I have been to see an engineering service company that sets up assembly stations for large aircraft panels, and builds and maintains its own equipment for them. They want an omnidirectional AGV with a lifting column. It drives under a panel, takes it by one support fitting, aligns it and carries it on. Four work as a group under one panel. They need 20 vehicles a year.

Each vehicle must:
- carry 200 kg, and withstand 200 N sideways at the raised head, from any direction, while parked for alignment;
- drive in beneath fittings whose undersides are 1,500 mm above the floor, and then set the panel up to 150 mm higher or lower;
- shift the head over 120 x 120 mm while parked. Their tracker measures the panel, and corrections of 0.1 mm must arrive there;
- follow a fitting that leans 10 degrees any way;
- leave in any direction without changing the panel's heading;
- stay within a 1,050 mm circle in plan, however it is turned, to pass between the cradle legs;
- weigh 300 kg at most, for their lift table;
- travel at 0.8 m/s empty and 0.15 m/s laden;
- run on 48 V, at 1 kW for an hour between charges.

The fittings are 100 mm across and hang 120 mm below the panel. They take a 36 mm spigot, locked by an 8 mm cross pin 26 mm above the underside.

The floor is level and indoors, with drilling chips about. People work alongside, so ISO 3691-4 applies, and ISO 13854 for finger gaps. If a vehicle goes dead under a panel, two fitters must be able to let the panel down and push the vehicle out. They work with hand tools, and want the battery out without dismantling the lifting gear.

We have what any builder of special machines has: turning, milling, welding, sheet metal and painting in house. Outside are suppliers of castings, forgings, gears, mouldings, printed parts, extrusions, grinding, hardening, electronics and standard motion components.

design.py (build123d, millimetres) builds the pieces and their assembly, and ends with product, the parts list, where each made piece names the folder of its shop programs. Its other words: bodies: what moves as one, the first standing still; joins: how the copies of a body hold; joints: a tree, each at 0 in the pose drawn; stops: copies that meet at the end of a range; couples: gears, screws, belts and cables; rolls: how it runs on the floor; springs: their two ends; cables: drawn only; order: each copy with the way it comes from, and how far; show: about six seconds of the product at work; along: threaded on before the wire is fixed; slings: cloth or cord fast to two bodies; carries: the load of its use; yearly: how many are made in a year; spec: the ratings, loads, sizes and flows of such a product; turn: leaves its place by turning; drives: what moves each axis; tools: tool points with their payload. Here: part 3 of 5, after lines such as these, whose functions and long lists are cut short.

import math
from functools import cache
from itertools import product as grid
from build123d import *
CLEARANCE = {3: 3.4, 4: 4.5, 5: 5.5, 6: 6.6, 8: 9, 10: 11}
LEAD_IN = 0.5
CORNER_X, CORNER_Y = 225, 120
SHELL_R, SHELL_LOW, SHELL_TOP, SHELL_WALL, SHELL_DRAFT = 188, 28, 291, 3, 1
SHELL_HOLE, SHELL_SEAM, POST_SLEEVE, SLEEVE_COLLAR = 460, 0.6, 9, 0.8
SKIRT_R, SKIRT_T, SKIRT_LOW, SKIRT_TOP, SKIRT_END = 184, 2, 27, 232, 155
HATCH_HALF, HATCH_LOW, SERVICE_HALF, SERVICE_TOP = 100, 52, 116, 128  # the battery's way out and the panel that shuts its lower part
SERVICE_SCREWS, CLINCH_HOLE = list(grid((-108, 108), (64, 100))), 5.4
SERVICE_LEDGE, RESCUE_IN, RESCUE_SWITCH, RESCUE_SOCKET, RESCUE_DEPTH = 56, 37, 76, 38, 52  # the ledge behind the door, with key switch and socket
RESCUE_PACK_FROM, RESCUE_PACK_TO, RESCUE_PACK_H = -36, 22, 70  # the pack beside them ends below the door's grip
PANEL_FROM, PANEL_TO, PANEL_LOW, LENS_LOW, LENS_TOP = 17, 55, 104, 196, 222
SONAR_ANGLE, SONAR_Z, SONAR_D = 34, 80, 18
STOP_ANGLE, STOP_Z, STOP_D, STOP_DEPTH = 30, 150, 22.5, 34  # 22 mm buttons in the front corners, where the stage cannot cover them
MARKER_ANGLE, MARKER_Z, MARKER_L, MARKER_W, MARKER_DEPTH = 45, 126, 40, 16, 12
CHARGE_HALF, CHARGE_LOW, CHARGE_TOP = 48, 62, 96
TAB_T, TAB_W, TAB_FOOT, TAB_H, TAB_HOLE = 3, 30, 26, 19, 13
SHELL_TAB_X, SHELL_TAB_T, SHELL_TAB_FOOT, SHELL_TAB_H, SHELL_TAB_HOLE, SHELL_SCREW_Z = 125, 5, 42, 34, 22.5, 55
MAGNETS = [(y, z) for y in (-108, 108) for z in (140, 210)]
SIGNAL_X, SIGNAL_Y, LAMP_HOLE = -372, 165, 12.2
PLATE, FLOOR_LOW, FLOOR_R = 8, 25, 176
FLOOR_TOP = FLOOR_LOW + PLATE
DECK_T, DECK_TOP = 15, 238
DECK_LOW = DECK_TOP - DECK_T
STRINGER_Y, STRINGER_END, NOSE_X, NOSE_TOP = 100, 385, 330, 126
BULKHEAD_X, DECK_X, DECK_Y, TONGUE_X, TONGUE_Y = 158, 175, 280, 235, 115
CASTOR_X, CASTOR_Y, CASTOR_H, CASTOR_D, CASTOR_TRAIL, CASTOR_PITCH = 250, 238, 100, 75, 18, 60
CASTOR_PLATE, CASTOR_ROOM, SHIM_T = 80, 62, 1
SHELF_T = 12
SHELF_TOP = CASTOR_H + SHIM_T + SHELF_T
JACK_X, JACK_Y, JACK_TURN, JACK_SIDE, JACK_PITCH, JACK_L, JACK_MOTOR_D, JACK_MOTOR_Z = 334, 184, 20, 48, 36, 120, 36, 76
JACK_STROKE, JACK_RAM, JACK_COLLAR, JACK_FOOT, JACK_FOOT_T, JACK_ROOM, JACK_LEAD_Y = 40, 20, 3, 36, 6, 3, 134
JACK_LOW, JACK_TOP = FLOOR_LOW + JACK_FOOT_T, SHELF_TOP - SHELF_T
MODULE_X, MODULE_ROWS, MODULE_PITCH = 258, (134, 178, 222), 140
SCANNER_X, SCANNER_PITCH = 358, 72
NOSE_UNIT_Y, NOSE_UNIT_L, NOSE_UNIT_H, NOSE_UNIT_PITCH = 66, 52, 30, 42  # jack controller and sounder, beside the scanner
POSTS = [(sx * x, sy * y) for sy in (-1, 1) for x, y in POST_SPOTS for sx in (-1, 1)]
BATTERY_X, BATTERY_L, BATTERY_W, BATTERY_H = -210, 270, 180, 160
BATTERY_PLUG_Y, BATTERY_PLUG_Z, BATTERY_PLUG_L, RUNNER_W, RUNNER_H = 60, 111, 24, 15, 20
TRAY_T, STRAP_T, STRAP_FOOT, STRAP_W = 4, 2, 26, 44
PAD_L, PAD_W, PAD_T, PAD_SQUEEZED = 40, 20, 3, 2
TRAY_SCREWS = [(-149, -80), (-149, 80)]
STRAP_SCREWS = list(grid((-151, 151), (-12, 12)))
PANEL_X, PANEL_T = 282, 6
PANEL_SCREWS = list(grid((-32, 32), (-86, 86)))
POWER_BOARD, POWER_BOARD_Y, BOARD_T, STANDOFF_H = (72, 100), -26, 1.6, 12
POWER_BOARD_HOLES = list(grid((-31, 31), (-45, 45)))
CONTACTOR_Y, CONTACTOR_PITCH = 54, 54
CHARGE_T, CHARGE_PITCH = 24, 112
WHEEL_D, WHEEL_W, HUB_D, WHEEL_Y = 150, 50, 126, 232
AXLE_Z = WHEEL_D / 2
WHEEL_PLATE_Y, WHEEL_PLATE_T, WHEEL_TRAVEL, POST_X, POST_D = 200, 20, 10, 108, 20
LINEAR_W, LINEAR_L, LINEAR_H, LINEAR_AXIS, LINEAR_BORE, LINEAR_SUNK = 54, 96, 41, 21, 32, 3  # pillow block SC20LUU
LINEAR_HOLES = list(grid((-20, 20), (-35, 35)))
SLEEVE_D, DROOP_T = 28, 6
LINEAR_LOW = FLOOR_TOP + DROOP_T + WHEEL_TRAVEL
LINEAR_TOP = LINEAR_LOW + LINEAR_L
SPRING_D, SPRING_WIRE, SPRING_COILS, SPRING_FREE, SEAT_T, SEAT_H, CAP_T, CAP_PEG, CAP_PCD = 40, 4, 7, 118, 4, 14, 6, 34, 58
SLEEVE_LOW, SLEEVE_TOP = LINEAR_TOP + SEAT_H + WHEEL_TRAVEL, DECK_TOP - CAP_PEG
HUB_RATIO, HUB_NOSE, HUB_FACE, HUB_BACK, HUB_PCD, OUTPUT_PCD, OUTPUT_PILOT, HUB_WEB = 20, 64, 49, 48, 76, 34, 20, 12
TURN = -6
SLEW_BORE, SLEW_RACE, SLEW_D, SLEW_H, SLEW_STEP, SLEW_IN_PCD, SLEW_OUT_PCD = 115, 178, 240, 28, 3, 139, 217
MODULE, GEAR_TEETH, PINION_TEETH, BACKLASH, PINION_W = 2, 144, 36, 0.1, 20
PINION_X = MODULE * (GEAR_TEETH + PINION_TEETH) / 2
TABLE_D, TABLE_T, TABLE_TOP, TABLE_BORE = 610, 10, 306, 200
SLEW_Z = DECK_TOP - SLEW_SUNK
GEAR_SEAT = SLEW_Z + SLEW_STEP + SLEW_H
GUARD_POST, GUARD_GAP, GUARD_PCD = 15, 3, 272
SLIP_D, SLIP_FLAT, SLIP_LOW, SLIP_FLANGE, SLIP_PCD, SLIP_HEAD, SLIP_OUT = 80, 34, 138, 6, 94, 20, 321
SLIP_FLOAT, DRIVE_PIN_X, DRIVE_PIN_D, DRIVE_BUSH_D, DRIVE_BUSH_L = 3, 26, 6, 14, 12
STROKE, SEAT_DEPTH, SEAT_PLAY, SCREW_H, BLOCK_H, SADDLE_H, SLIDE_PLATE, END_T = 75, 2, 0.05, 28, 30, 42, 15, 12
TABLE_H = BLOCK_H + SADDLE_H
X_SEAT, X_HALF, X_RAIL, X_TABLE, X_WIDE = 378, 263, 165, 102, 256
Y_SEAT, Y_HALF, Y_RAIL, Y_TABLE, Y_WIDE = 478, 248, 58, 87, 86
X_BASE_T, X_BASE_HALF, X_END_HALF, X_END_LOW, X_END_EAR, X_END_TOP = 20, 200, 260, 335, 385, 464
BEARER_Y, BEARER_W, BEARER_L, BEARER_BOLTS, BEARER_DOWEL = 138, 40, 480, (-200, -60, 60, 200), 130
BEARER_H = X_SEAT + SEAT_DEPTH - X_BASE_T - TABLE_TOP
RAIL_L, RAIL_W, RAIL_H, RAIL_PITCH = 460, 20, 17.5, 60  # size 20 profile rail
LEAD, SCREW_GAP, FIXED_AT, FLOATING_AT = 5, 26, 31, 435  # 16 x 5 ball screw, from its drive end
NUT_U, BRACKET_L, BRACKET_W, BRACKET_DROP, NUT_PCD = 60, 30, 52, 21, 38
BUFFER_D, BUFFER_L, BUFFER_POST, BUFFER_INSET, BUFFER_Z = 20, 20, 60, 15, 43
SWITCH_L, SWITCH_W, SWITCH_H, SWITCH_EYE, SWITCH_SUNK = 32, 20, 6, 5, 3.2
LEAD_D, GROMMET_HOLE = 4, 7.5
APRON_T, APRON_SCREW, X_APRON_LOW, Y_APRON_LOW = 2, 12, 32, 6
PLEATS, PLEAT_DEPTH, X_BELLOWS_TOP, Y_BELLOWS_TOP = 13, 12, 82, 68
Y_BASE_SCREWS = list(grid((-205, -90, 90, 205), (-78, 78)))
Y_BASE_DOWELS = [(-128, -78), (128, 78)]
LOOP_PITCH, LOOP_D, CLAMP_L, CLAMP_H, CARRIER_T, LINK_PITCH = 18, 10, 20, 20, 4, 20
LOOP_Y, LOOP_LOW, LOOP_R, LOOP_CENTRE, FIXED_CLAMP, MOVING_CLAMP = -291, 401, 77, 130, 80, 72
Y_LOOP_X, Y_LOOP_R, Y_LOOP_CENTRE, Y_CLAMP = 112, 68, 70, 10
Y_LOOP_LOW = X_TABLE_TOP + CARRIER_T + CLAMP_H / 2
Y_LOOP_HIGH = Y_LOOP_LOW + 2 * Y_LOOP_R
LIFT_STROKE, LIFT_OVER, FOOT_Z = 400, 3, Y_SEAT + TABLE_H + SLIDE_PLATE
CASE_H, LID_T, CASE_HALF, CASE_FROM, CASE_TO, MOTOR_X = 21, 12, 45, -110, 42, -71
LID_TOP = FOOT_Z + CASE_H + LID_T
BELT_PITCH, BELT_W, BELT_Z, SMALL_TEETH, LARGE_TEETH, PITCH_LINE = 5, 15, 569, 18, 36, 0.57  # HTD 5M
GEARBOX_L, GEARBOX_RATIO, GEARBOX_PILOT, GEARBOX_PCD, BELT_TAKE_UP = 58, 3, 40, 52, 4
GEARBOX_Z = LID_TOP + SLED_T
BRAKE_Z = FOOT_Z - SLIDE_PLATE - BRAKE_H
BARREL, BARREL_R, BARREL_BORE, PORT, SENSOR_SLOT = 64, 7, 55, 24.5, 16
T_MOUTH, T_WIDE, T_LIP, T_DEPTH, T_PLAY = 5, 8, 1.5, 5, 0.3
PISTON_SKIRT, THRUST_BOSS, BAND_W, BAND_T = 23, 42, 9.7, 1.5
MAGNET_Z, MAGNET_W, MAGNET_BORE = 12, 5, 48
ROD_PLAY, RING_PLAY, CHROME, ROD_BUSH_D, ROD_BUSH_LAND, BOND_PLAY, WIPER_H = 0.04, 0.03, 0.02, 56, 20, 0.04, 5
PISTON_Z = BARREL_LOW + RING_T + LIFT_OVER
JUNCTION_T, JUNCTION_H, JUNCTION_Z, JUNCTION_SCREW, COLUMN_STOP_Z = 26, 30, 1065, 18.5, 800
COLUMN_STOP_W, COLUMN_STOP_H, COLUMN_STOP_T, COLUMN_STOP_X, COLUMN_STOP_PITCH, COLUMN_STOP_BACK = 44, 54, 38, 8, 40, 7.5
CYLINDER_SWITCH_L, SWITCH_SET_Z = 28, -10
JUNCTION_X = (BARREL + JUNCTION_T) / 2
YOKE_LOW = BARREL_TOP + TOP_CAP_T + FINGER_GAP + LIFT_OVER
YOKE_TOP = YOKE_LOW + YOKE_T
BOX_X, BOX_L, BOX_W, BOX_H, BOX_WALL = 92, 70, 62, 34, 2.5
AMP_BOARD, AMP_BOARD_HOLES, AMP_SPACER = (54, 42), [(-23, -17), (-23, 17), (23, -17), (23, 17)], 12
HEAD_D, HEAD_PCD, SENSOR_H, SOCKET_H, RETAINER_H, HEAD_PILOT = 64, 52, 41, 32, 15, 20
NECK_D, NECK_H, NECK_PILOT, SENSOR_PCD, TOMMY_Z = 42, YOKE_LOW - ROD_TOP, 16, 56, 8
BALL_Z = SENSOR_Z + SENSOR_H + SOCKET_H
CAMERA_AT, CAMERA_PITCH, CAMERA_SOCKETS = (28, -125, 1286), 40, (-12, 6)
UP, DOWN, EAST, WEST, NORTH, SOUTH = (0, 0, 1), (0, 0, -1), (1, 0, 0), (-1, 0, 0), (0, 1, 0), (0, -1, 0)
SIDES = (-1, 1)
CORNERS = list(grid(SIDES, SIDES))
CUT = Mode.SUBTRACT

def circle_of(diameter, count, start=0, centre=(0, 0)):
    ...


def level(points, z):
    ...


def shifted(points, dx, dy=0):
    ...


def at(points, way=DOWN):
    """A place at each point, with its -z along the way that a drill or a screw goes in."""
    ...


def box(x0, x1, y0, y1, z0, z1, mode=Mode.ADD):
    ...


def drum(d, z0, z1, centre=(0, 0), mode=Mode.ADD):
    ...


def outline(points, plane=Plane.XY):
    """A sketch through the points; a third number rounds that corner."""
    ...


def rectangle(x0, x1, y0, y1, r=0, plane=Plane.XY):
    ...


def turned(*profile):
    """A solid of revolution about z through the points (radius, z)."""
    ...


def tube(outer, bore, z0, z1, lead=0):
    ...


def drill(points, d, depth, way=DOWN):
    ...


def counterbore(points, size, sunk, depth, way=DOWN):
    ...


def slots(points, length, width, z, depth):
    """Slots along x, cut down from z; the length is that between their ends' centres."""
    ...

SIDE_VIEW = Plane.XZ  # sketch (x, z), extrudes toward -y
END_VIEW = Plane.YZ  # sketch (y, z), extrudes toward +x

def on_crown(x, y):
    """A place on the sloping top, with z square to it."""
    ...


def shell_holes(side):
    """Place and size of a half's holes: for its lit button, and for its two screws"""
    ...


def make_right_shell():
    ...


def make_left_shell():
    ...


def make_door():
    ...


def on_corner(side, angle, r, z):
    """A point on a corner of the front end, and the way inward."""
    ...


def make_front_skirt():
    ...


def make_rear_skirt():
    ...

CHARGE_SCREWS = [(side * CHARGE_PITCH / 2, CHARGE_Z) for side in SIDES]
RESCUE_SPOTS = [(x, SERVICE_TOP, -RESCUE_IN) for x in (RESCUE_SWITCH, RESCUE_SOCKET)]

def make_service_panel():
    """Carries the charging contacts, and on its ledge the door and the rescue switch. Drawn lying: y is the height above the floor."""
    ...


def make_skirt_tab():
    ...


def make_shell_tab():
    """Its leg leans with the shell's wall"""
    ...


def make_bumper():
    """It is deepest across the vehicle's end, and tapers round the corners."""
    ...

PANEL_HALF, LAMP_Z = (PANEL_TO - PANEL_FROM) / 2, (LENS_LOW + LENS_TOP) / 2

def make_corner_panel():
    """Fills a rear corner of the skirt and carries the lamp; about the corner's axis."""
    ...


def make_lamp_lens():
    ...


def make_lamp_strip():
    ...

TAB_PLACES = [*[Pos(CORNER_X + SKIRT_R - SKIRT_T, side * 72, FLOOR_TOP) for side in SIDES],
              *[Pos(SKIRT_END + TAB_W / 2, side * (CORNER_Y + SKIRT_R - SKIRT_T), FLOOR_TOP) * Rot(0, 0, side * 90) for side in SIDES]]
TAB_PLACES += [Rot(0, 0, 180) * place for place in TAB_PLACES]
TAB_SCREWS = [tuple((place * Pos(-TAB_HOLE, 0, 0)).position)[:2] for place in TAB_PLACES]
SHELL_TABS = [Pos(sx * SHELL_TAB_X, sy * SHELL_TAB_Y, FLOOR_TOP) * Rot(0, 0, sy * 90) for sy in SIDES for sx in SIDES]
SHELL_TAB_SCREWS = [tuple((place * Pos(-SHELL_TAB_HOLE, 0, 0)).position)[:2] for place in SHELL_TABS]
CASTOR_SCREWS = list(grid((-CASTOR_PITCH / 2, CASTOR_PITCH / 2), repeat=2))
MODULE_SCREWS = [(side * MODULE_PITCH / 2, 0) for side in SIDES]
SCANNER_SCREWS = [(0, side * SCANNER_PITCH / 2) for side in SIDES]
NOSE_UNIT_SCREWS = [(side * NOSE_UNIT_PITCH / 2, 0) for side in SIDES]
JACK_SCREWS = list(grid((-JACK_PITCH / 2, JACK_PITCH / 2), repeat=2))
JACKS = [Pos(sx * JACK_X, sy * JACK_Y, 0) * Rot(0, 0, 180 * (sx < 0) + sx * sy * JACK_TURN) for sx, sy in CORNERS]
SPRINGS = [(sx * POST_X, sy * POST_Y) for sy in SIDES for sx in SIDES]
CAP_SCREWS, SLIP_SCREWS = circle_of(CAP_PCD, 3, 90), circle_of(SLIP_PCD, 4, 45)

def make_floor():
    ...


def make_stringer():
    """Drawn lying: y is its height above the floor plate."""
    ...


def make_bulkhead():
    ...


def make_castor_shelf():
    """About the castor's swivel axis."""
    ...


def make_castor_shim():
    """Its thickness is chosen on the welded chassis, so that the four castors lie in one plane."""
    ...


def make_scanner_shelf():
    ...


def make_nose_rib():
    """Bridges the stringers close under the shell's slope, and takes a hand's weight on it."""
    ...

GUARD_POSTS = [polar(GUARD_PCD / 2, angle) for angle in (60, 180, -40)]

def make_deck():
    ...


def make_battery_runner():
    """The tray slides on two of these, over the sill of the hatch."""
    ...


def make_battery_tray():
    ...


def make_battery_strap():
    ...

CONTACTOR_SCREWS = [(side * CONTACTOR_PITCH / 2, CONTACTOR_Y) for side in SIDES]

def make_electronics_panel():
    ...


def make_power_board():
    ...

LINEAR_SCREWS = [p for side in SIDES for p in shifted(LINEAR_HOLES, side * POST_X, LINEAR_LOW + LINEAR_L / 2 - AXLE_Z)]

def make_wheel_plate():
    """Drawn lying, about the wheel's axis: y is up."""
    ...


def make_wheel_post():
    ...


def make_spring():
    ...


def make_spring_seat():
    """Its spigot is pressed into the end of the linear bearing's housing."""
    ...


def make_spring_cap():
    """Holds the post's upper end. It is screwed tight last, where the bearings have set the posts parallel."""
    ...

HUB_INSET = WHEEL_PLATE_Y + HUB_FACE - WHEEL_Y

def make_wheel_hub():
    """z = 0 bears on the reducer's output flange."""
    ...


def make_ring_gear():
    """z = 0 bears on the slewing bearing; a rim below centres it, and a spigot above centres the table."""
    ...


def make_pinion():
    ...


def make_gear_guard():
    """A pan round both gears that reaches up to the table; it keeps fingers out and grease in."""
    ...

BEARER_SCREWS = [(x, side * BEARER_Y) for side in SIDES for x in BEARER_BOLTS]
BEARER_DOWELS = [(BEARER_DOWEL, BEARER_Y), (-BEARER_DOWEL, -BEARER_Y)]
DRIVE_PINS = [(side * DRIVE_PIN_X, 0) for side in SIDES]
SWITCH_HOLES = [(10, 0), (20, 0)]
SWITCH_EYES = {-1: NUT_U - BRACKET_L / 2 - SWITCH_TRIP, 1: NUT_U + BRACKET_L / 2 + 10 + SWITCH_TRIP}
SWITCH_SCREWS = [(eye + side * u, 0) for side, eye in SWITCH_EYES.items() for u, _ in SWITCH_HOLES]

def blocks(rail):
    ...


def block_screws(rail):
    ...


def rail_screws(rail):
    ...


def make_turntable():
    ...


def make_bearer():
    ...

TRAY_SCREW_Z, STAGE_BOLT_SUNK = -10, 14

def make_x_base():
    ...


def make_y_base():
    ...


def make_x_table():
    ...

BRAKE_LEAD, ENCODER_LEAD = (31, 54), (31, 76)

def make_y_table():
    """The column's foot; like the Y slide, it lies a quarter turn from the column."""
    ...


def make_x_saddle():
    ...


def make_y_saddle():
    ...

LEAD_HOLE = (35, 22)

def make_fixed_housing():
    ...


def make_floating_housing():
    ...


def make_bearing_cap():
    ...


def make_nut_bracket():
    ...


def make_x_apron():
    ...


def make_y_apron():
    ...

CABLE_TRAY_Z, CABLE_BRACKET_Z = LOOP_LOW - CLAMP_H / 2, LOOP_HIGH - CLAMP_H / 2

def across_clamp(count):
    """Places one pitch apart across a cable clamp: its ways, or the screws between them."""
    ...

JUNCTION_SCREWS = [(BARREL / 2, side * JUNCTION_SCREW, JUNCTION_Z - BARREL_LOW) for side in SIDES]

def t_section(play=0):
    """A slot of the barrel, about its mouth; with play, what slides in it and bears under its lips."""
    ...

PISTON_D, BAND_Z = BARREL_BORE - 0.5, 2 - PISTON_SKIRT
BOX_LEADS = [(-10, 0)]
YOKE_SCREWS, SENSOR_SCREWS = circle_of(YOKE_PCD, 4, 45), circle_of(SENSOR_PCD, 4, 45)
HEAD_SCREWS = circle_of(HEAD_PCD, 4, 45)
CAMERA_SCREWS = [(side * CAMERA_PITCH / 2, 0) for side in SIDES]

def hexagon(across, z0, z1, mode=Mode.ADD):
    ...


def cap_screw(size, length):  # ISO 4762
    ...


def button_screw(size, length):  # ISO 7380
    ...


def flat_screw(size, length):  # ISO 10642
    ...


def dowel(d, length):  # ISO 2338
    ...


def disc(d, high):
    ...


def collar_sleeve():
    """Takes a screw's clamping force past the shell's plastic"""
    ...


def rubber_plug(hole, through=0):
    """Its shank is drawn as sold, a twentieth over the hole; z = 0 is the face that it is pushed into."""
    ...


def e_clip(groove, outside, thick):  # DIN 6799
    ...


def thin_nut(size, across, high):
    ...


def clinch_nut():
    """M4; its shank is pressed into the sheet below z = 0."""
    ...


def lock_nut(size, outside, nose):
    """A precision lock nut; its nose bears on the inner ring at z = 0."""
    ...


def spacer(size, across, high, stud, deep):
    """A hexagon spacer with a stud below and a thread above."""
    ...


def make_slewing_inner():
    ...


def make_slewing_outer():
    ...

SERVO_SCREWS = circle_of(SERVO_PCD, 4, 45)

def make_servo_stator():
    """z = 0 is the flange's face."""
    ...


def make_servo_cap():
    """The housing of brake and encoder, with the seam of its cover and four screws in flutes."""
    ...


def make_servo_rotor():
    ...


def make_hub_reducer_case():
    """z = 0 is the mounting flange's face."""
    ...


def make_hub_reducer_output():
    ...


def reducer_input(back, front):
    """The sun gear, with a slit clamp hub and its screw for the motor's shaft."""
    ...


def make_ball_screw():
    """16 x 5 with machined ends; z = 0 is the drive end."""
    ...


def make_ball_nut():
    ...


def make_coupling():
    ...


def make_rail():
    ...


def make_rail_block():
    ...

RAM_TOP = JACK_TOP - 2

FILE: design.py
def make_jack_body():
    """About its ram, at its height above the floor; the gearmotor lies toward -x. The square collar keeps the ram from turning."""
    half, collar = JACK_SIDE / 2, JACK_RAM / 2 + 1.05
    with BuildPart() as part:
        extrude(rectangle(-half, half, -half, half, 5, Plane.XY.offset(JACK_LOW)), JACK_TOP - JACK_LOW, UP)
        with Locations(*at([(0, 0, JACK_MOTOR_Z)], EAST)):
            add(disc(JACK_MOTOR_D, JACK_L))
        drill(level(JACK_SCREWS, JACK_TOP), CLEARANCE[6], JACK_TOP - JACK_LOW)
        drum(JACK_RAM + 0.06, JACK_LOW, RAM_TOP, mode=CUT)
        box(-collar, collar, -collar, collar, RAM_TOP - JACK_COLLAR - JACK_STROKE, RAM_TOP, CUT)
    return part.part


def make_jack_ram():
    collar = JACK_RAM / 2 + 1
    with BuildPart() as part:
        add(tube(JACK_FOOT, 0, FLOOR_LOW, JACK_LOW - 0.5, 1))
        drum(JACK_RAM, FLOOR_LOW, RAM_TOP)
        box(-collar, collar, -collar, collar, RAM_TOP - JACK_COLLAR, RAM_TOP)
    return part.part


def make_linear_bearing():
    """About its axis; its foot looks toward -y."""
    with BuildPart() as part:
        box(-LINEAR_W / 2, LINEAR_W / 2, -LINEAR_AXIS, LINEAR_H - LINEAR_AXIS, 0, LINEAR_L)
        chamfer(part.edges().filter_by(Axis.Z).group_by(Axis.Y)[-1], 8)
        drum(POST_D + 0.03, 0, LINEAR_L, mode=CUT)
        drill([(0, 0, LINEAR_L)], LINEAR_BORE, LINEAR_SUNK)
        drill([(x, -LINEAR_AXIS, LINEAR_L / 2 + z) for x, z in LINEAR_HOLES], 6, 12, NORTH)
    return part.part


def make_castor_plate():
    """z = 0 lies against the shelf."""
    with BuildPart() as part:
        extrude(rectangle(-CASTOR_PLATE / 2, CASTOR_PLATE / 2, -CASTOR_PLATE / 2, CASTOR_PLATE / 2, 8), 5, DOWN)
        add(turned((0, -5), (14, -5), (14, -17), (18, -17), (18, -21), (0, -21)))
        drill(level(CASTOR_SCREWS, 0), CLEARANCE[8], 5)
    return part.part


CASTOR_AXLE = (-CASTOR_TRAIL, 0, CASTOR_D / 2 - CASTOR_H)


def make_castor_fork():
    x, _, z = CASTOR_AXLE
    with BuildPart() as part:
        add(tube(64, 28.06, -16.95, -5.05))
        for side in SIDES:
            leg = outline([(22, -16), (-22, -16), (x - 14, z - 12, 11), (x + 10, z - 12, 11)], SIDE_VIEW.offset(side * 21.5))
            extrude(leg, 1.5, both=True)
        with Locations(Pos(CASTOR_AXLE) * Rot(90, 0, 0)):
            Cylinder(6, 48)
    return part.part


def make_castor_wheel():
    r = CASTOR_D / 2
    return turned((6.03, -19.9), (12, -19.9), (12, -14), (r - 9, -14), (r - 9, -18), (r, -18, 3), (r, 18, 3), (r - 9, 18), (r - 9, 14), (12, 14), (12, 19.9), (6.03, 19.9))


def make_tyre():
    z0, z1 = -HUB_INSET, WHEEL_W - HUB_INSET
    return turned((HUB_D / 2 + 0.05, z0), (WHEEL_D / 2, z0, 4), (WHEEL_D / 2, z1, 4), (HUB_D / 2 + 0.05, z1))


def bellows(length, half, low, top):
    """Pleated cloth over the top and both sides of a slide, with a stiff frame at each end."""
    def arch(x, inset, thick):
        a, b = half - inset, half - inset - thick
        return outline([(a, low), (a, top - inset), (-a, top - inset), (-a, low), (-b, low), (-b, top - inset - thick), (b, top - inset - thick), (b, low)], END_VIEW.offset(x))

    step = (length - 3) / (2 * PLEATS)
    with BuildPart() as part:
        loft([arch(1.5 + k * step, (PLEAT_DEPTH - 2) * (k % 2), 2) for k in range(2 * PLEATS + 1)], ruled=True)
        for x in (0, length - 1.5):
            extrude(arch(x, 0, PLEAT_DEPTH), 1.5, EAST)
    return part.part


def cable_clamp(ways):
    """Its ways run along x."""
    with BuildPart() as part:
        extrude(rectangle(-CLAMP_L / 2, CLAMP_L / 2, -ways * LOOP_PITCH / 2, ways * LOOP_PITCH / 2, 3), CLAMP_H, UP)
        drill([(CLAMP_L / 2, y, CLAMP_H / 2) for _, y in across_clamp(ways)], LOOP_D, CLAMP_L, WEST)
        drill(level(across_clamp(ways - 1), CLAMP_H), CLEARANCE[4], CLAMP_H)
    return part.part


def cable_chain(ways, radius, lower, upper):
    """About the centre of its bend; both runs lead toward -x. Its links roll with the slide, but are drawn as one piece at mid-stroke"""
    wide, links = ways * LOOP_PITCH, round(math.pi * radius / LINK_PITCH)

    def band(high):
        with BuildSketch(SIDE_VIEW) as sketch:
            Circle(radius + high / 2)
            Circle(radius - high / 2, mode=CUT)
            split(bisect_by=Plane.YZ)
            for run, side in ((lower, -1), (upper, 1)):
                with Locations((-run / 2, side * radius)):
                    Rectangle(run, high)
        return sketch.sketch

    seams = [Rot(0, 90 - 180 * k / links, 0) * Pos(radius, 0, 0) for k in range(links + 1)]
    seams += [Pos(-LINK_PITCH, 0, side * radius) * Rot(0, 90, 0) for side in SIDES]
    with BuildPart() as part:
        extrude(band(CLAMP_H), wide / 2, both=True)
        extrude(band(CLAMP_H - 4), wide / 2 - 3, both=True, mode=CUT)
        with Locations(*seams):
            Box(CLAMP_H + 2, wide - 6, 5, mode=CUT)  # between the crossbars
            with Locations(*[(0, side * wide / 2, 0) for side in SIDES]):
                Box(CLAMP_H + 2, 2, 1, mode=CUT)  # between the side plates
    return part.part


# ---------------------------------------------------------------- bought parts: electrics
MODULE_L, MODULE_W, MODULE_PLUG, MODULE_SOCKETS, MODULE_TOP_SOCKET = 112, 34, 8, (37, 55, 73), 32
MODULE_HEIGHTS = {"drive": 84, "computer": 96, "safety": 90, "radio": 82, "fuses": 86, "converter": 88, "precharge": 80}


def module(kind):
    """A cased unit on a foot plate, with keyed sockets at both ends and on top."""
    high = MODULE_HEIGHTS[kind]
    with BuildPart() as part:
        extrude(rectangle(-76, 76, -MODULE_W / 2, MODULE_W / 2, 3), 3, UP)
        box(-MODULE_L / 2, MODULE_L / 2, -MODULE_W / 2, MODULE_W / 2, 3, high)
        for k in range(7):
            box(-MODULE_L / 2, MODULE_L / 2, MODULE_W / 2 - 4, MODULE_W / 2, 10 * k + 9, 10 * k + 14, CUT)  # cooling ribs
        for z in MODULE_SOCKETS:
            box(-MODULE_L / 2 - MODULE_PLUG, MODULE_L / 2 + MODULE_PLUG, -8, 8, z - 7, z + 7)
        box(MODULE_TOP_SOCKET - 9, MODULE_TOP_SOCKET + 9, -7, 7, high, high + MODULE_PLUG)
        drill(level(MODULE_SCREWS, 3), CLEARANCE[4], 3)
    return part.part


def make_slip_ring_stator():
    """Hangs through the deck; its sockets lie in the four flats."""
    with BuildPart() as part:
        drum(SLIP_D, SLIP_LOW, SLEW_Z)
        box(-SLIP_FLAT, SLIP_FLAT, -SLIP_FLAT, SLIP_FLAT, SLIP_LOW, SLEW_Z, Mode.INTERSECT)
        drum(SLIP_D, SLIP_LOW + 50, SLEW_Z)
        drum(SLIP_PCD + 14, SLEW_Z, SLEW_Z + SLIP_FLANGE)
        drill(level(SLIP_SCREWS, SLEW_Z + SLIP_FLANGE), CLEARANCE[5], SLIP_FLANGE)
        drill([(0, 0, SLEW_Z + SLIP_FLANGE)], 2 * SLIP_HEAD + 0.06, 90)
    return part.part


ROTOR_TOP = TABLE_TOP + BEARER_H - SLIP_FLOAT


def make_slip_ring_rotor():
    """It floats: two pins of the X base take it along through rubber bushes. Its sockets face the bearer's arch."""
    with BuildPart() as part:
        drum(2 * SLIP_HEAD, SLEW_Z + SLIP_FLANGE - 89.9, SLIP_OUT)
        box(-38, 38, -SLIP_HEAD, SLIP_HEAD, SLIP_OUT - 12, ROTOR_TOP)
        drill(level(DRIVE_PINS, ROTOR_TOP), DRIVE_BUSH_D, DRIVE_BUSH_L)
    return part.part


def make_battery():
    back = -BATTERY_L / 2
    with BuildPart() as part:
        box(back, -back, -BATTERY_W / 2, BATTERY_W / 2, 0, BATTERY_H)
        fillet(part.edges(), 5)
        box(back - BATTERY_PLUG_L, back, BATTERY_PLUG_Y - 16, BATTERY_PLUG_Y + 16, BATTERY_PLUG_Z - 12, BATTERY_PLUG_Z + 12)  # sockets: power above, charge behind
        with Locations(*at([(back, -54, 130)], EAST)):
            Cylinder(18, 32)  # isolator
    return part.part


def make_charge_contacts():
    """Drawn as the service panel is, behind it."""
    with BuildPart() as part:
        box(-CHARGE_PITCH / 2 - 6, CHARGE_PITCH / 2 + 6, CHARGE_LOW - 4, CHARGE_TOP + 4, -CHARGE_T, 0)
        for side in SIDES:
            box(side * 8, side * 42, CHARGE_LOW + 6, CHARGE_TOP - 6, 0, 1)
        drill(level(CHARGE_SCREWS, 0), 4, 10)
    return part.part


def make_contactor():
    with BuildPart() as part:
        extrude(rectangle(-34, 34, -8, 8, 4), 3, UP)
        drum(40, 0, 50)
        for side in SIDES:
            drum(8, 50, 60, (0, side * 10))
        drill([(x, 0, 3) for x, _ in CONTACTOR_SCREWS], CLEARANCE[4], 3)
    return part.part


def make_scanner():
    with BuildPart() as part:
        extrude(rectangle(-12, 12, -42, 42, 4), 3, UP)
        extrude(rectangle(-30, 30, -30, 30, 6), 60, UP)
        add(turned((0, 60), (28, 60), (25, 86), (20, 88), (0, 88)))
        drill(level(SCANNER_SCREWS, 3), CLEARANCE[4], 3)
    return part.part


def make_stop_button():
    return turned((0, -STOP_DEPTH), (10, -STOP_DEPTH), (10, -14), (11, -14), (11, 0), (14, 0), (14, 3), (9, 3), (9, 8), (15, 8), (15, 15, 4), (0, 17))


COLUMN_STOP_SCREWS = [side * COLUMN_STOP_PITCH / 2 for side in SIDES]


def make_column_stop():
    """A stop button in its own housing, about the slot in which the nuts of its two screws lie"""
    with BuildPart() as part:
        extrude(rectangle(COLUMN_STOP_X - COLUMN_STOP_W / 2, COLUMN_STOP_X + COLUMN_STOP_W / 2, 0, COLUMN_STOP_T, 4), COLUMN_STOP_H / 2, both=True)
        with Locations(*at([(COLUMN_STOP_X, COLUMN_STOP_T, 0)], SOUTH)):
            add(make_stop_button())
        counterbore([(0, COLUMN_STOP_T, z) for z in COLUMN_STOP_SCREWS], 4, COLUMN_STOP_T - COLUMN_STOP_BACK, COLUMN_STOP_T, SOUTH)
    return part.part


SLOT_NUT_T = T_DEPTH - T_LIP - T_PLAY


def make_slot_nut():
    half = (T_WIDE - T_PLAY) / 2
    with BuildPart() as part:
        extrude(rectangle(-half, half, -T_LIP - SLOT_NUT_T, -T_LIP, 0.4), 8, both=True)
        drill([(0, -T_LIP, 0)], 4, SLOT_NUT_T, SOUTH)
    return part.part


def make_rescue_switch():
    with BuildPart() as part:
        add(turned((0, -RESCUE_DEPTH), (10, -RESCUE_DEPTH), (10, -14), (11, -14), (11, 0), (14, 0), (14, 3), (10, 3), (10, 12, 1), (0, 12)))
        box(-4, 4, -1, 1, 4, 12, CUT)  # keyhole
    return part.part


def make_rescue_socket():
    return turned((0, -16), (6, -16), (6, 0), (8, 0), (8, 3), (6, 3), (6, 13), (5, 13), (5, 4), (0, 4))


def make_rescue_battery():
    """Drawn as the service panel is; it stands on its ledge on four magnets."""
    with BuildPart() as part:
        box(RESCUE_PACK_FROM, RESCUE_PACK_TO, SERVICE_TOP + 2, SERVICE_TOP + RESCUE_PACK_H, -SERVICE_LEDGE, -3)
        fillet(part.edges().filter_by(Axis.Y), 4)
    return part.part


def make_marker_lamp():
    with BuildPart() as part:
        with BuildSketch():
            SlotOverall(MARKER_L, MARKER_W, rotation=90)
        extrude(amount=4)
        fillet(part.edges().group_by(Axis.Z)[-1], 2.5)
        drum(12, -MARKER_DEPTH, 0)
    return part.part


def make_sounder():
    with BuildPart() as part:
        extrude(rectangle(-NOSE_UNIT_L / 2, NOSE_UNIT_L / 2, -6, 6, 4), 3, UP)
        drum(32, 0, NOSE_UNIT_H)
        drill([(0, 0, NOSE_UNIT_H)], 8, 4)
        drill(level(NOSE_UNIT_SCREWS, 3), CLEARANCE[4], 3)
    return part.part


def make_jack_controller():
    """The jacks' keyed sockets look to the rear, those of supply, bus and stop circuit up."""
    half = NOSE_UNIT_L / 2
    with BuildPart() as part:
        extrude(rectangle(-half, half, -22, 22, 3), 3, UP)
        box(-16, 16, -22, 22, 3, NOSE_UNIT_H - 4)
        box(-12, 12, -20, 20, 3, NOSE_UNIT_H)
        for side in SIDES:
            box(-22, -16, side * 6, side * 20, 7, 23)
        drill(level(NOSE_UNIT_SCREWS, 3), CLEARANCE[4], 3)
    return part.part


def make_sonar():
    return turned((0, -26), (SONAR_D / 2, -26), (SONAR_D / 2, 0), (14, 0), (14, 2, 1), (8, 2), (8, 1), (0, 1))


def make_signal_lamp():
    return turned((0, -16), (6, -16), (6, 0), (8, 0), (8, 2, 1.5), (0, 3))

def make_limit_switch():
    """About its eye, which looks up; the slots set the point where it trips."""
    with BuildPart() as part:
        box(-SWITCH_EYE, SWITCH_L - SWITCH_EYE, -SWITCH_W / 2, SWITCH_W / 2, 0, SWITCH_H)
        slots(SWITCH_HOLES, 3, CLEARANCE[3], SWITCH_H, SWITCH_H)
        slots(SWITCH_HOLES, 3, 6, SWITCH_H, SWITCH_SUNK)
    return part.part


def make_buffer():
    return turned((0, -10), (3, -10), (3, 0), (BUFFER_D / 2, 0), (BUFFER_D / 2, BUFFER_L, 2), (0, BUFFER_L))


def make_guide_ring():
    with BuildPart() as part:
        add(tube(BARREL_BORE - RING_PLAY, BARREL_BORE - 2 * BAND_T, 0, BAND_W, LEAD_IN))
        box(0, BARREL_BORE, -1, 1, 0, BAND_W, CUT)  # the split also lets the air past
    return part.part


def make_piston_magnet():
    with BuildPart() as part:
        add(tube(PISTON_D - 0.5, MAGNET_BORE, 0, MAGNET_W))
        box(0, BARREL_BORE, -0.25, 0.25, 0, MAGNET_W, CUT)
    return part.part


def make_cylinder_switch():
    """Slides into a slot from its end; a set screw on the slot's floor jams it under the lips."""
    with BuildPart() as part:
        extrude(t_section(T_PLAY), CYLINDER_SWITCH_L / 2, both=True)
        drill([(0, T_LIP, SWITCH_SET_Z)], 3, T_LIP + T_DEPTH, SOUTH)
    return part.part


def make_junction_box():
    """Lies against the barrel's side; its sockets look down."""
    face = BARREL / 2 + JUNCTION_T
    with BuildPart() as part:
        extrude(rectangle(BARREL / 2, face, -30, 30, 3), JUNCTION_H / 2, both=True)
        for y in (-20, 0, 20):
            drum(16, -JUNCTION_H / 2 - 10, -JUNCTION_H / 2, (JUNCTION_X, y))
        counterbore([(face, y, 0) for _, y, _ in JUNCTION_SCREWS], 4, 2, JUNCTION_T, WEST)
    return part.part


def make_gland():
    with BuildPart() as part:
        add(turned((7, -9), (10, -9), (10, 0), (11, 0), (11, 24, 4), (7, 24)))
        hexagon(24, 0, 5)
        drum(14, -9, 24, mode=CUT)
    return part.part


def make_force_sensor():
    r = HEAD_D / 2
    with BuildPart() as part:
        add(turned((0, 0), (r, 0), (r, SENSOR_H - 2), (r - 1.5, SENSOR_H - 2), (r - 1.5, SENSOR_H), (0, SENSOR_H)))
        with Locations(*at([(r, 0, 26)], WEST)):
            Cylinder(6, 16)  # M12 socket
        drill([(0, 0, 0)], NECK_PILOT, 3, UP)
        drill(level(SENSOR_SCREWS, 0), 4, 10, UP)
        drill([(0, 0, SENSOR_H)], HEAD_PILOT, 3)
        drill(level(HEAD_SCREWS, SENSOR_H), 5, 11)
    return part.part


def make_camera():
    with BuildPart() as part:
        extrude(rectangle(-34, 34, -20, 20, 5), 36, UP)
        fillet(part.edges().group_by(Axis.Z)[-1], 2)
        drum(24, 36, 40, (-12, 0))
        with Locations(*at([(x, -20, 18) for x in CAMERA_SOCKETS], NORTH)):
            Cylinder(6, 20)  # M12 sockets: Ethernet and 24 V
        drill(level(CAMERA_SCREWS, 0), 4, 8, UP)
    return part.part


def make_ball_seal():
    with BuildPart() as part:
        Torus(20.95, 1.25)
    return part.part


# ---------------------------------------------------------------- where things stand
def within(frames, places):
    return [frame * place for frame in frames for place in places]


def spots(points, z=0):
    return [Pos(x, y, z) for x, y in points]


HALF_TURN, ALONG = Rot(0, 0, 180), Rot(0, 90, 0)  # ALONG lays a part's z on +x
ENDS = [Location(), HALF_TURN]
UPRIGHT = Rot(90, 0, 0)  # stands a plate that is drawn lying; its thickness then runs toward -y

CASTORS = [Pos(sx * CASTOR_X, sy * CASTOR_Y, CASTOR_H) for sx, sy in CORNERS]
SHELVES = [Pos(sx * CASTOR_X, sy * CASTOR_Y, SHELF_TOP - SHELF_T / 2) * Rot(180 * (sy < 0), 180 * (sx < 0), 0) * Pos(0, 0, -SHELF_T / 2) for sx, sy in CORNERS]
BULKHEADS = [Pos(sx * (BULKHEAD_X + PLATE / 2), sy * (STRINGER_Y + PLATE), FLOOR_TOP) * Rot(0, 0, sy * 90) * UPRIGHT * Pos(0, 0, -PLATE / 2) for sx, sy in CORNERS]
AXLES = [Plane((0, side * WHEEL_PLATE_Y, AXLE_Z), (-side, 0, 0), (0, side, 0)).location for side in SIDES]
HUBS = within(AXLES, [Pos(0, 0, HUB_FACE)])
WHEEL_POSTS = [Pos(x, y, 0) * Rot(0, 0, 180 * (y < 0)) for x, y in SPRINGS]
SPRING_CAPS = within(WHEEL_POSTS, [Pos(0, 0, DECK_TOP) * HALF_TURN])
TURN_DRIVE = Pos(PINION_X, 0, DECK_LOW)
PINION_TURN = Rot(0, 0, 180 / PINION_TEETH - TURN * GEAR_TEETH / PINION_TEETH)
PINION = TURN_DRIVE * PINION_TURN * Pos(0, 0, HUB_FACE)
REDUCERS = [*AXLES, TURN_DRIVE]
BATTERY, PANEL = Pos(BATTERY_X, 0, FLOOR_TOP + RUNNER_H), Pos(PANEL_X, 0, FLOOR_TOP)
SERVICE = Plane((-CORNER_X - SKIRT_R, 0, 0), SOUTH, WEST).location
PADS = [*within(ENDS, [Plane((x, BATTERY_W / 2, 22), EAST, NORTH).location for x in (-100, 100)]),
        *within(ENDS, [Plane((100, 0, TRAY_T + BATTERY_H), NORTH, UP).location, Plane((BATTERY_L / 2, 0, 30), NORTH, EAST).location])]
BAYS = [Pos(sx * MODULE_X, sy * y, SHELF_TOP) * Rot(0, 0, 180 * (sx < 0)) for sx, sy in CORNERS for y in MODULE_ROWS]
SCANNER, SIGNALS = Pos(SCANNER_X, 0, NOSE_TOP), [on_crown(SIGNAL_X, side * SIGNAL_Y).location for side in SIDES]
LAMPS = [HALF_TURN * Pos(CORNER_X, side * CORNER_Y, 0) * Rot(0, 0, side * (PANEL_FROM + PANEL_HALF)) for side in SIDES]
SONARS = [HALF_TURN * at([spot], way)[0] for spot, way in (on_corner(side, SONAR_ANGLE, SKIRT_R, SONAR_Z) for side in SIDES)]
BUTTONS = [at([spot], way)[0] for spot, way in (on_corner(side, STOP_ANGLE, SKIRT_R, STOP_Z) for side in SIDES)]
MARKERS = [Plane(spot, UP, -Vector(way)).location for spot, way in (on_corner(side, MARKER_ANGLE, SKIRT_R, MARKER_Z) for side in SIDES)]
NOSE_UNITS, RESCUE = [SCANNER * Pos(0, side * NOSE_UNIT_Y, 0) for side in SIDES], within([SERVICE], at(RESCUE_SPOTS, SOUTH))
COVER_SCREWS = spots(GUARD_POSTS, DECK_TOP + GUARD_POST + SHELL_WALL)
SHELL_SCREWS = [plane.location for side in SIDES for plane, _ in shell_holes(side)[1:]]
SHELL_POST = SHELL_TOP - SHELL_WALL - BUFFER_L - DECK_TOP


def behind_skirt(across, high):
    """A panel nut whose corners bear inside the skirt's curve."""
    return Pos(0, 0, -SKIRT_T - high - across ** 2 / 6 / (SKIRT_R - SKIRT_T)) * thin_nut(across - 6, across, high)


STAGE = Rot(0, 0, TURN)
X_SLIDE, Y_SLIDE = STAGE * Pos(0, 0, X_SEAT), STAGE * Pos(0, 0, Y_SEAT) * Rot(0, 0, 90)
SLIDES = [(X_SLIDE, X_HALF, X_RAIL), (Y_SLIDE, Y_HALF, Y_RAIL)]
CARRIAGES = [(X_SLIDE, X_TABLE, X_WIDE, X_RAIL), (Y_SLIDE, Y_TABLE, Y_WIDE, Y_RAIL)]
SPINDLES = [frame * Pos(SCREW_GAP - half, 0, SCREW_H) for frame, half, _ in SLIDES]
NUTS = [frame * Pos(NUT_U, 0, SCREW_H) for frame, _, _ in SLIDES]
END_PLATES = [frame * end * Plane((-half, 0, 0), SOUTH, WEST).location for frame, half, _ in SLIDES for end in ENDS]
BUFFER_POSTS = [place * Pos(BUFFER_INSET - rail, BUFFER_Z, 0) * Rot(180, 0, 0) for place, rail in zip(END_PLATES, (X_RAIL, X_RAIL, Y_RAIL, Y_RAIL))]
SLIDE_MOTORS = [frame * Pos(-half - END_T, 0, SCREW_H) * ALONG * Rot(0, 0, turn) for (frame, half, _), turn in zip(SLIDES, (0, 90))]
CABLE_TRAY, CABLE_BRACKET = STAGE * Pos(0, -X_BASE_HALF, CABLE_TRAY_Z), STAGE * Pos(0, -Y_HALF - END_T, CABLE_BRACKET_Z)
X_CLAMPS = [STAGE * Pos(FIXED_CLAMP, LOOP_Y, CABLE_TRAY_Z), STAGE * Pos(MOVING_CLAMP, LOOP_Y, CABLE_BRACKET_Z)]
Y_CLAMPS = [STAGE * Pos(Y_LOOP_X, Y_CLAMP, z - CLAMP_H / 2) * Rot(0, 0, 90) for z in (Y_LOOP_LOW, Y_LOOP_HIGH)]
X_RUNS, Y_RUN = [LOOP_CENTRE - x - CLAMP_L / 2 for x in (FIXED_CLAMP, MOVING_CLAMP)], Y_LOOP_CENTRE - Y_CLAMP - CLAMP_L / 2


def column(z, x=0, y=0):
    return STAGE * Pos(x, y, z)


GEARBOX = column(GEARBOX_Z, MOTOR_X) * Rot(0, 180, 0)  # the hole for its clamp hub's key looks away from the barrel
TENSION_TAB = STAGE * Plane((CASE_FROM, 0, LID_TOP), SOUTH, WEST).location
MOTORS = [*within(AXLES, [Pos(0, 0, -HUB_BACK) * HALF_TURN]), TURN_DRIVE * Pos(0, 0, -HUB_BACK) * Rot(0, 0, -90), GEARBOX * Pos(0, 0, -GEARBOX_L) * HALF_TURN]
PULLEYS = [column(BELT_Z - 0.5, MOTOR_X), column(BELT_Z + BELT_W + 0.5) * Rot(0, 180, 0)]
BRAKE, BOX, HEAD = column(BRAKE_Z), column(YOKE_LOW, BOX_X) * Rot(180, 0, 0), column(BALL_Z)
GROMMETS = [*within(END_PLATES[::2], at([(*LEAD_HOLE, 0)], UP)), column(FOOT_Z, *BRAKE_LEAD), column(YOKE_TOP, BOX_X) * Pos(*BOX_LEADS[0], 0), column(FOOT_Z, *ENCODER_LEAD)]
SWITCH_HEIGHTS = [PISTON_Z + MAGNET_Z + MAGNET_W / 2 + beyond for beyond in (-3.5, LIFT_STROKE + 5.5)]  # they close 4 from the magnet: the lower one with the rod down
CYLINDER_SWITCHES, COLUMN_STOP = [column(z, SENSOR_SLOT, BARREL / 2) for z in SWITCH_HEIGHTS], column(COLUMN_STOP_Z, -SENSOR_SLOT, BARREL / 2)

if __name__ == "__main__":
    stringer, bulkhead, shelf, tab = make_stringer(), make_bulkhead(), make_castor_shelf(), make_skirt_tab()
    castor_plate, castor_fork, castor_wheel = make_castor_plate(), make_castor_fork(), make_castor_wheel()
    wheel_plate, wheel_post, linear_bearing, shim, runner = make_wheel_plate(), make_wheel_post(), make_linear_bearing(), make_castor_shim(), make_battery_runner()
    spring, spring_seat, spring_cap, hub, tyre = make_spring(), make_spring_seat(), make_spring_cap(), make_wheel_hub(), make_tyre()
    stator, motor_cap, rotor = make_servo_stator(), make_servo_cap(), make_servo_rotor()
    reducer_case, reducer_sun, reducer_output = make_hub_reducer_case(), reducer_input(-HUB_BACK, 9.5), make_hub_reducer_output()
    servo_drive, post, standoff, bumper = module("drive"), spacer(6, 13, SHELL_POST, 10, 14), tube(4.2, 3, 0, PANEL_T + STANDOFF_H), make_bumper()
    corner_panel, lens, lamp_strip, sonar, button = make_corner_panel(), make_lamp_lens(), make_lamp_strip(), make_sonar(), make_stop_button()
    shell_tab, signal_lamp, magnet = make_shell_tab(), make_signal_lamp(), disc(10, 2)
    bearer, rail, block, buffer, limit_switch = make_bearer(), make_rail(), make_rail_block(), make_buffer(), make_limit_switch()
    ball_screw, ball_nut, nut_bracket, coupling = make_ball_screw(), make_ball_nut(), make_nut_bracket(), make_coupling()
    fixed_housing, floating_housing, bearing_cap = make_fixed_housing(), make_floating_housing(), make_bearing_cap()
    slide_lock_nut, slide_clip = lock_nut(12, 22, 17), e_clip(8, 16, 1)
    x_saddle, y_saddle, x_apron, y_apron = make_x_saddle(), make_y_saddle(), make_x_apron(), make_y_apron()
    x_bellows = bellows(X_HALF - X_TABLE - APRON_T, X_WIDE + APRON_T, X_APRON_LOW, X_BELLOWS_TOP)
    y_bellows = bellows(Y_HALF - Y_TABLE - APRON_T, Y_WIDE + APRON_T, Y_APRON_LOW, Y_BELLOWS_TOP)
    rib, sleeve, grommet = make_nose_rib(), collar_sleeve(), rubber_plug(GROMMET_HOLE, LEAD_D)
    guard_post, buffer_post, pad = spacer(6, 13, GUARD_POST, 10, 11), spacer(6, 13, BUFFER_POST, 10, 14), Box(PAD_L, PAD_W, PAD_T)
    cylinder_switch, amp_spacer = make_cylinder_switch(), spacer(3, 5.5, AMP_SPACER, 6, 6)
    jack_body, jack_ram, marker_lamp, slot_nut, lamp_nut = make_jack_body(), make_jack_ram(), make_marker_lamp(), make_slot_nut(), thin_nut(12, 15, 3)
    assembly = Compound(children=[
        Pos(0, 0, FLOOR_LOW) * make_floor(),  # Floor-1
        *[end * Pos(0, -STRINGER_Y, FLOOR_TOP) * UPRIGHT * stringer for end in ENDS],  # Stringer
        *[place * bulkhead for place in BULKHEADS],  # Bulkhead
        *[place * shelf for place in SHELVES],  # Castor shelf
        SCANNER * Pos(0, 0, -PLATE) * make_scanner_shelf(),  # Scanner shelf-1
        *[end * Plane((NOSE_X, 0, NOSE_TOP), NORTH, EAST).location * rib for end in ENDS],  # Nose rib
        *[Pos(BATTERY_X, y, FLOOR_TOP) * runner for _, y in TRAY_SCREWS],  # Battery runner
        Pos(0, 0, DECK_LOW) * make_deck(),  # Deck-1
        *[place * shim for place in CASTORS],  # Castor shim
        *[place * castor_plate for place in CASTORS],  # Castor plate
        *[place * castor_fork for place in CASTORS],  # Castor fork
        *[place * Pos(CASTOR_AXLE) * UPRIGHT * castor_wheel for place in CASTORS],  # Castor wheel
        *[place * cap_screw(8, 16) for place in within(CASTORS, at(level(CASTOR_SCREWS, -5), UP))],  # Castor screw
        *[place * jack_body for place in JACKS],  # Parking jack
        *[place * jack_ram for place in JACKS],  # Parking foot
        *[place * cap_screw(6, 80) for place in within(JACKS, at(level(JACK_SCREWS, JACK_LOW), UP))],  # Parking jack screw

        *[place * Pos(0, 0, WHEEL_PLATE_T) * Rot(0, 180, 0) * wheel_plate for place in AXLES],  # Wheel plate
        *[place * Pos(0, 0, LINEAR_LOW) * linear_bearing for place in WHEEL_POSTS],  # Linear bearing
        *[place * cap_screw(6, 30) for place in within(AXLES, at(level(LINEAR_SCREWS, 0), UP))],  # Linear bearing screw
        *[place * Pos(0, 0, FLOOR_TOP) * wheel_post for place in WHEEL_POSTS],  # Wheel post
        *[place * flat_screw(8, 20) for place in at(level(SPRINGS, FLOOR_LOW), UP)],  # Post screw
        *[place * Pos(0, 0, FLOOR_TOP) * tube(SLEEVE_D, POST_D - 0.4, 0, DROOP_T) for place in WHEEL_POSTS],  # Droop buffer
        *[place * Pos(0, 0, SLEEVE_LOW) * tube(SLEEVE_D, POST_D - 0.4, 0, SLEEVE_TOP - SLEEVE_LOW) for place in WHEEL_POSTS],  # Stop sleeve
        *[place * spring_seat for place in spots(SPRINGS, LINEAR_TOP)],  # Spring seat
        *[place * spring for place in spots(SPRINGS, LINEAR_TOP + SEAT_T)],  # Spring
        *[place * spring_cap for place in SPRING_CAPS],  # Spring cap
        *[place * cap_screw(6, 16) for place in within(SPRING_CAPS, spots(CAP_SCREWS, CAP_T))],  # Spring cap screw
        *[place * reducer_case for place in REDUCERS],  # Reducer case
        *[place * reducer_sun for place in REDUCERS],  # Reducer sun
        *[place * reducer_output for place in (*AXLES, TURN_DRIVE * PINION_TURN)],  # Reducer output
        *[place * cap_screw(6, 20) for place in within(REDUCERS, at(level(circle_of(HUB_PCD, 4), -8), UP))],  # Reducer screw
        *[place * stator for place in MOTORS],  # Servo stator
        *[place * motor_cap for place in MOTORS],  # Servo brake and encoder
        *[place * rotor for place in MOTORS],  # Servo rotor
        *[place * cap_screw(5, 16) for place in within(MOTORS + SLIDE_MOTORS, at(level(SERVO_SCREWS, -7), UP))],  # Motor screw
        *[place * hub for place in HUBS],  # Wheel hub
        *[place * tyre for place in HUBS],  # Tyre
        *[place * cap_screw(6, 25) for place in within([*HUBS, PINION * Pos(0, 0, 1)], spots(circle_of(OUTPUT_PCD, 6), HUB_WEB))],  # Hub screw

        Pos(0, 0, SLEW_Z) * make_slewing_inner(),  # Slewing inner ring-1
        STAGE * Pos(0, 0, SLEW_Z) * make_slewing_outer(),  # Slewing outer ring-1
        *[place * cap_screw(8, 30) for place in spots(circle_of(SLEW_IN_PCD, 12, 15), SLEW_Z + SLEW_H - 10)],  # Slewing screw
        *[place * guard_post for place in spots(GUARD_POSTS, DECK_TOP)],  # Guard post
        Pos(0, 0, DECK_TOP + GUARD_POST) * make_gear_guard(),  # Gear guard-1
        PINION * make_pinion(),  # Pinion-1
        column(GEAR_SEAT) * make_ring_gear(),  # Ring gear-1
        column(TABLE_TOP - TABLE_T) * make_turntable(),  # Turntable-1
        *[STAGE * place * cap_screw(8, 50) for place in spots(circle_of(SLEW_OUT_PCD, 12, 15), TABLE_TOP)],  # Turntable screw
        make_slip_ring_stator(),  # Slip ring stator-1
        STAGE * make_slip_ring_rotor(),  # Slip ring rotor-1
        *[place * cap_screw(5, 20) for place in spots(SLIP_SCREWS, SLEW_Z + SLIP_FLANGE)],  # Slip ring screw
        *[STAGE * place * tube(DRIVE_BUSH_D + 0.4, DRIVE_PIN_D - 0.2, -DRIVE_BUSH_L, 0) for place in spots(DRIVE_PINS, ROTOR_TOP)],  # Drive bush
        *[STAGE * place * dowel(DRIVE_PIN_D, 28) for place in spots(DRIVE_PINS, ROTOR_TOP - DRIVE_BUSH_L + SLIP_FLOAT)],  # Drive pin

        BATTERY * make_battery_tray(),  # Battery tray-1
        BATTERY * Pos(0, 0, TRAY_T) * make_battery(),  # Battery-1
        BATTERY * Pos(0, 0, TRAY_T) * make_battery_strap(),  # Battery strap-1
        *[BATTERY * place * Pos(0, 0, PAD_SQUEEZED - PAD_T / 2) * pad for place in PADS],  # Battery pad
        *[BATTERY * place * cap_screw(6, 12) for place in spots(TRAY_SCREWS, TRAY_T)],  # Tray screw
        *[BATTERY * place * cap_screw(4, 6) for place in spots(STRAP_SCREWS, TRAY_T + STRAP_T)],  # Strap screw
        SERVICE * make_service_panel(),  # Service panel-1
        *[SERVICE * place * clinch_nut() for place in at(level(SERVICE_SCREWS, -SKIRT_T), UP)],  # Clinch nut
        *[SERVICE * place * button_screw(4, 8) for place in spots(SERVICE_SCREWS, SKIRT_T)],  # Service screw
        SERVICE * make_charge_contacts(),  # Charge contacts-1
        *[SERVICE * place * button_screw(4, 10) for place in spots(CHARGE_SCREWS, SKIRT_T)],  # Contact screw
        RESCUE[0] * make_rescue_switch(),  # Rescue switch-1
        RESCUE[1] * make_rescue_socket(),  # Rescue socket-1
        SERVICE * make_rescue_battery(),  # Rescue battery-1
        *[SERVICE * place * magnet for place in at([(x, SERVICE_TOP, z) for x in (-20, 12) for z in (-45, -15)], SOUTH)],  # Pack magnet
        *[place * servo_drive for place in BAYS[:6]],  # Servo drive
        BAYS[6] * module("computer"),  # Motion computer-1
        BAYS[7] * module("safety"),  # Safety controller-1
        BAYS[8] * module("radio"),  # Radio-1
        BAYS[9] * module("fuses"),  # Fuse block-1
        BAYS[10] * module("converter"),  # Converter-1
        BAYS[11] * module("precharge"),  # Pre-charge unit-1
        *[place * cap_screw(4, 10) for place in within(BAYS, spots(MODULE_SCREWS, 3)) + within([SCANNER], spots(SCANNER_SCREWS, 3))],  # Module screw
        SCANNER * make_scanner(),  # Laser scanner-1
        NOSE_UNITS[0] * make_jack_controller(),  # Jack controller-1
        NOSE_UNITS[1] * make_sounder(),  # Sounder-1
        *[place * cap_screw(4, 10) for place in within(NOSE_UNITS, spots(NOSE_UNIT_SCREWS, 3))],  # Module screw
        PANEL * make_electronics_panel(),  # Electronics panel-1
        *[PANEL * place * cap_screw(5, 12) for place in spots(PANEL_SCREWS, PANEL_T)],  # Panel screw
        *[PANEL * place * standoff for place in spots(shifted(POWER_BOARD_HOLES, 0, POWER_BOARD_Y))],  # Standoff
        PANEL * Pos(0, POWER_BOARD_Y, PANEL_T + STANDOFF_H) * make_power_board(),  # Power board-1
        *[PANEL * place * cap_screw(3, 6) for place in spots(shifted(POWER_BOARD_HOLES, 0, POWER_BOARD_Y), PANEL_T + STANDOFF_H + BOARD_T)],  # Board screw
        PANEL * Pos(0, CONTACTOR_Y, PANEL_T) * make_contactor(),  # Contactor-1
        *[PANEL * place * cap_screw(4, 8) for place in spots(CONTACTOR_SCREWS, PANEL_T + 3)],  # Contactor screw

        make_front_skirt(),  # Front skirt-1
        HALF_TURN * make_rear_skirt(),  # Rear skirt-1
        *[place * tab for place in TAB_PLACES],  # Skirt tab
        *[place * cap_screw(5, 10) for place in spots(TAB_SCREWS, FLOOR_TOP + TAB_T)],  # Skirt screw
        *[end * bumper for end in ENDS],  # Bumper
        *[place * corner_panel for place in LAMPS],  # Corner panel
        *[place * lamp_strip for place in LAMPS],  # Lamp strip
        *[place * lens for place in LAMPS],  # Lamp lens
        *[place * sonar for place in SONARS],  # Sonar
        *[place * behind_skirt(24, 4) for place in SONARS],  # Sonar nut
        *[place * button for place in BUTTONS],  # Stop button
        *[place * behind_skirt(28, 6) for place in BUTTONS],  # Button nut
        RESCUE[0] * Pos(0, 0, -SKIRT_T - 6) * thin_nut(22, 28, 6),  # Button nut-3
        *[place * marker_lamp for place in MARKERS],  # Marker lamp
        *[place * post for place in spots(POSTS, DECK_TOP)],  # Shell post
        *[place * buffer for place in spots(POSTS, DECK_TOP + SHELL_POST)],  # Shell pad
        *[place * shell_tab for place in SHELL_TABS],  # Shell tab
        *[place * cap_screw(5, 12) for place in spots(SHELL_TAB_SCREWS, FLOOR_TOP + SHELL_TAB_T)],  # Shell tab screw
        make_right_shell(),  # Right shell-1
        make_left_shell(),  # Left shell-1
        *[place * sleeve for place in COVER_SCREWS],  # Cover sleeve
        *[place * Pos(0, 0, SLEEVE_COLLAR) * button_screw(6, 12) for place in COVER_SCREWS],  # Cover screw
        *[place * sleeve for place in SHELL_SCREWS],  # Shell sleeve
        *[place * Pos(0, 0, SLEEVE_COLLAR) * button_screw(6, 12) for place in SHELL_SCREWS],  # Shell screw
        *[place * signal_lamp for place in SIGNALS],  # Signal lamp
        *[place * Pos(0, 0, -SHELL_WALL - 3.04) * lamp_nut for place in SIGNALS],  # Lamp nut
        *[place * Pos(0, 0, -SKIRT_T - 3.2) * lamp_nut for place in MARKERS],  # Lamp nut
        RESCUE[1] * Pos(0, 0, -SKIRT_T - 3) * lamp_nut,  # Lamp nut-5
        make_door(),  # Door-1
        *[place * magnet for place in at([(-CORNER_X - SKIRT_R, y, z) for y, z in MAGNETS], EAST)],  # Door magnet

        *[column(TABLE_TOP) * end * Pos(0, BEARER_Y, 0) * bearer for end in ENDS],  # Bearer
        *[STAGE * place * dowel(10, 80) for place in spots(BEARER_DOWELS, TABLE_TOP - TABLE_T + 1)],  # Stage dowel
        X_SLIDE * make_x_base(),  # X base-1
        *[X_SLIDE * place * cap_screw(10, 70) for place in spots(BEARER_SCREWS, SEAT_DEPTH - STAGE_BOLT_SUNK)],  # Stage bolt
        X_SLIDE * Pos(0, 0, TABLE_H) * make_x_table(),  # X table-1
        Y_SLIDE * make_y_base(),  # Y base-1
        *[Y_SLIDE * place * dowel(8, 28) for place in spots(Y_BASE_DOWELS, SEAT_DEPTH - 29)],  # Y base dowel
        *[Y_SLIDE * place * cap_screw(6, 20) for place in spots(Y_BASE_SCREWS, SEAT_DEPTH - 6.5)],  # Y base screw
        Y_SLIDE * Pos(0, 0, TABLE_H) * make_y_table(),  # Y table-1
        *[frame * Pos(0, side * v, 0) * rail for frame, _, v in SLIDES for side in SIDES],  # Rail
        *[frame * place * cap_screw(5, 20) for frame, _, v in SLIDES for place in spots(rail_screws(v), RAIL_H - 8.5)],  # Rail screw
        *[frame * place * block for frame, _, v in SLIDES for place in spots(blocks(v))],  # Guide block
        *[X_SLIDE * Pos(0, side * X_RAIL, BLOCK_H) * x_saddle for side in SIDES],  # X saddle
        *[Y_SLIDE * end * Pos(0, Y_RAIL, BLOCK_H) * y_saddle for end in ENDS],  # Y saddle
        *[frame * place * cap_screw(5, 55) for frame, _, v in SLIDES for place in spots(block_screws(v), TABLE_H + SLIDE_PLATE - 7)],  # Block screw
        *[place * buffer_post for place in BUFFER_POSTS],  # Buffer post

        *[place * Pos(0, 0, BUFFER_POST) * buffer for place in BUFFER_POSTS],  # Buffer
        *[frame * Pos(eye, 0, 0) * Rot(0, 0, 180 * (side < 0)) * limit_switch for frame, _, _ in SLIDES for side, eye in SWITCH_EYES.items()],  # Limit switch
        *[frame * place * cap_screw(3, 8) for frame, _, _ in SLIDES for place in spots(SWITCH_SCREWS, SWITCH_H - SWITCH_SUNK)],  # Switch screw
        *[place * grommet for place in GROMMETS],  # Grommet
        *[place * ALONG * ball_screw for place in SPINDLES],  # Ball screw
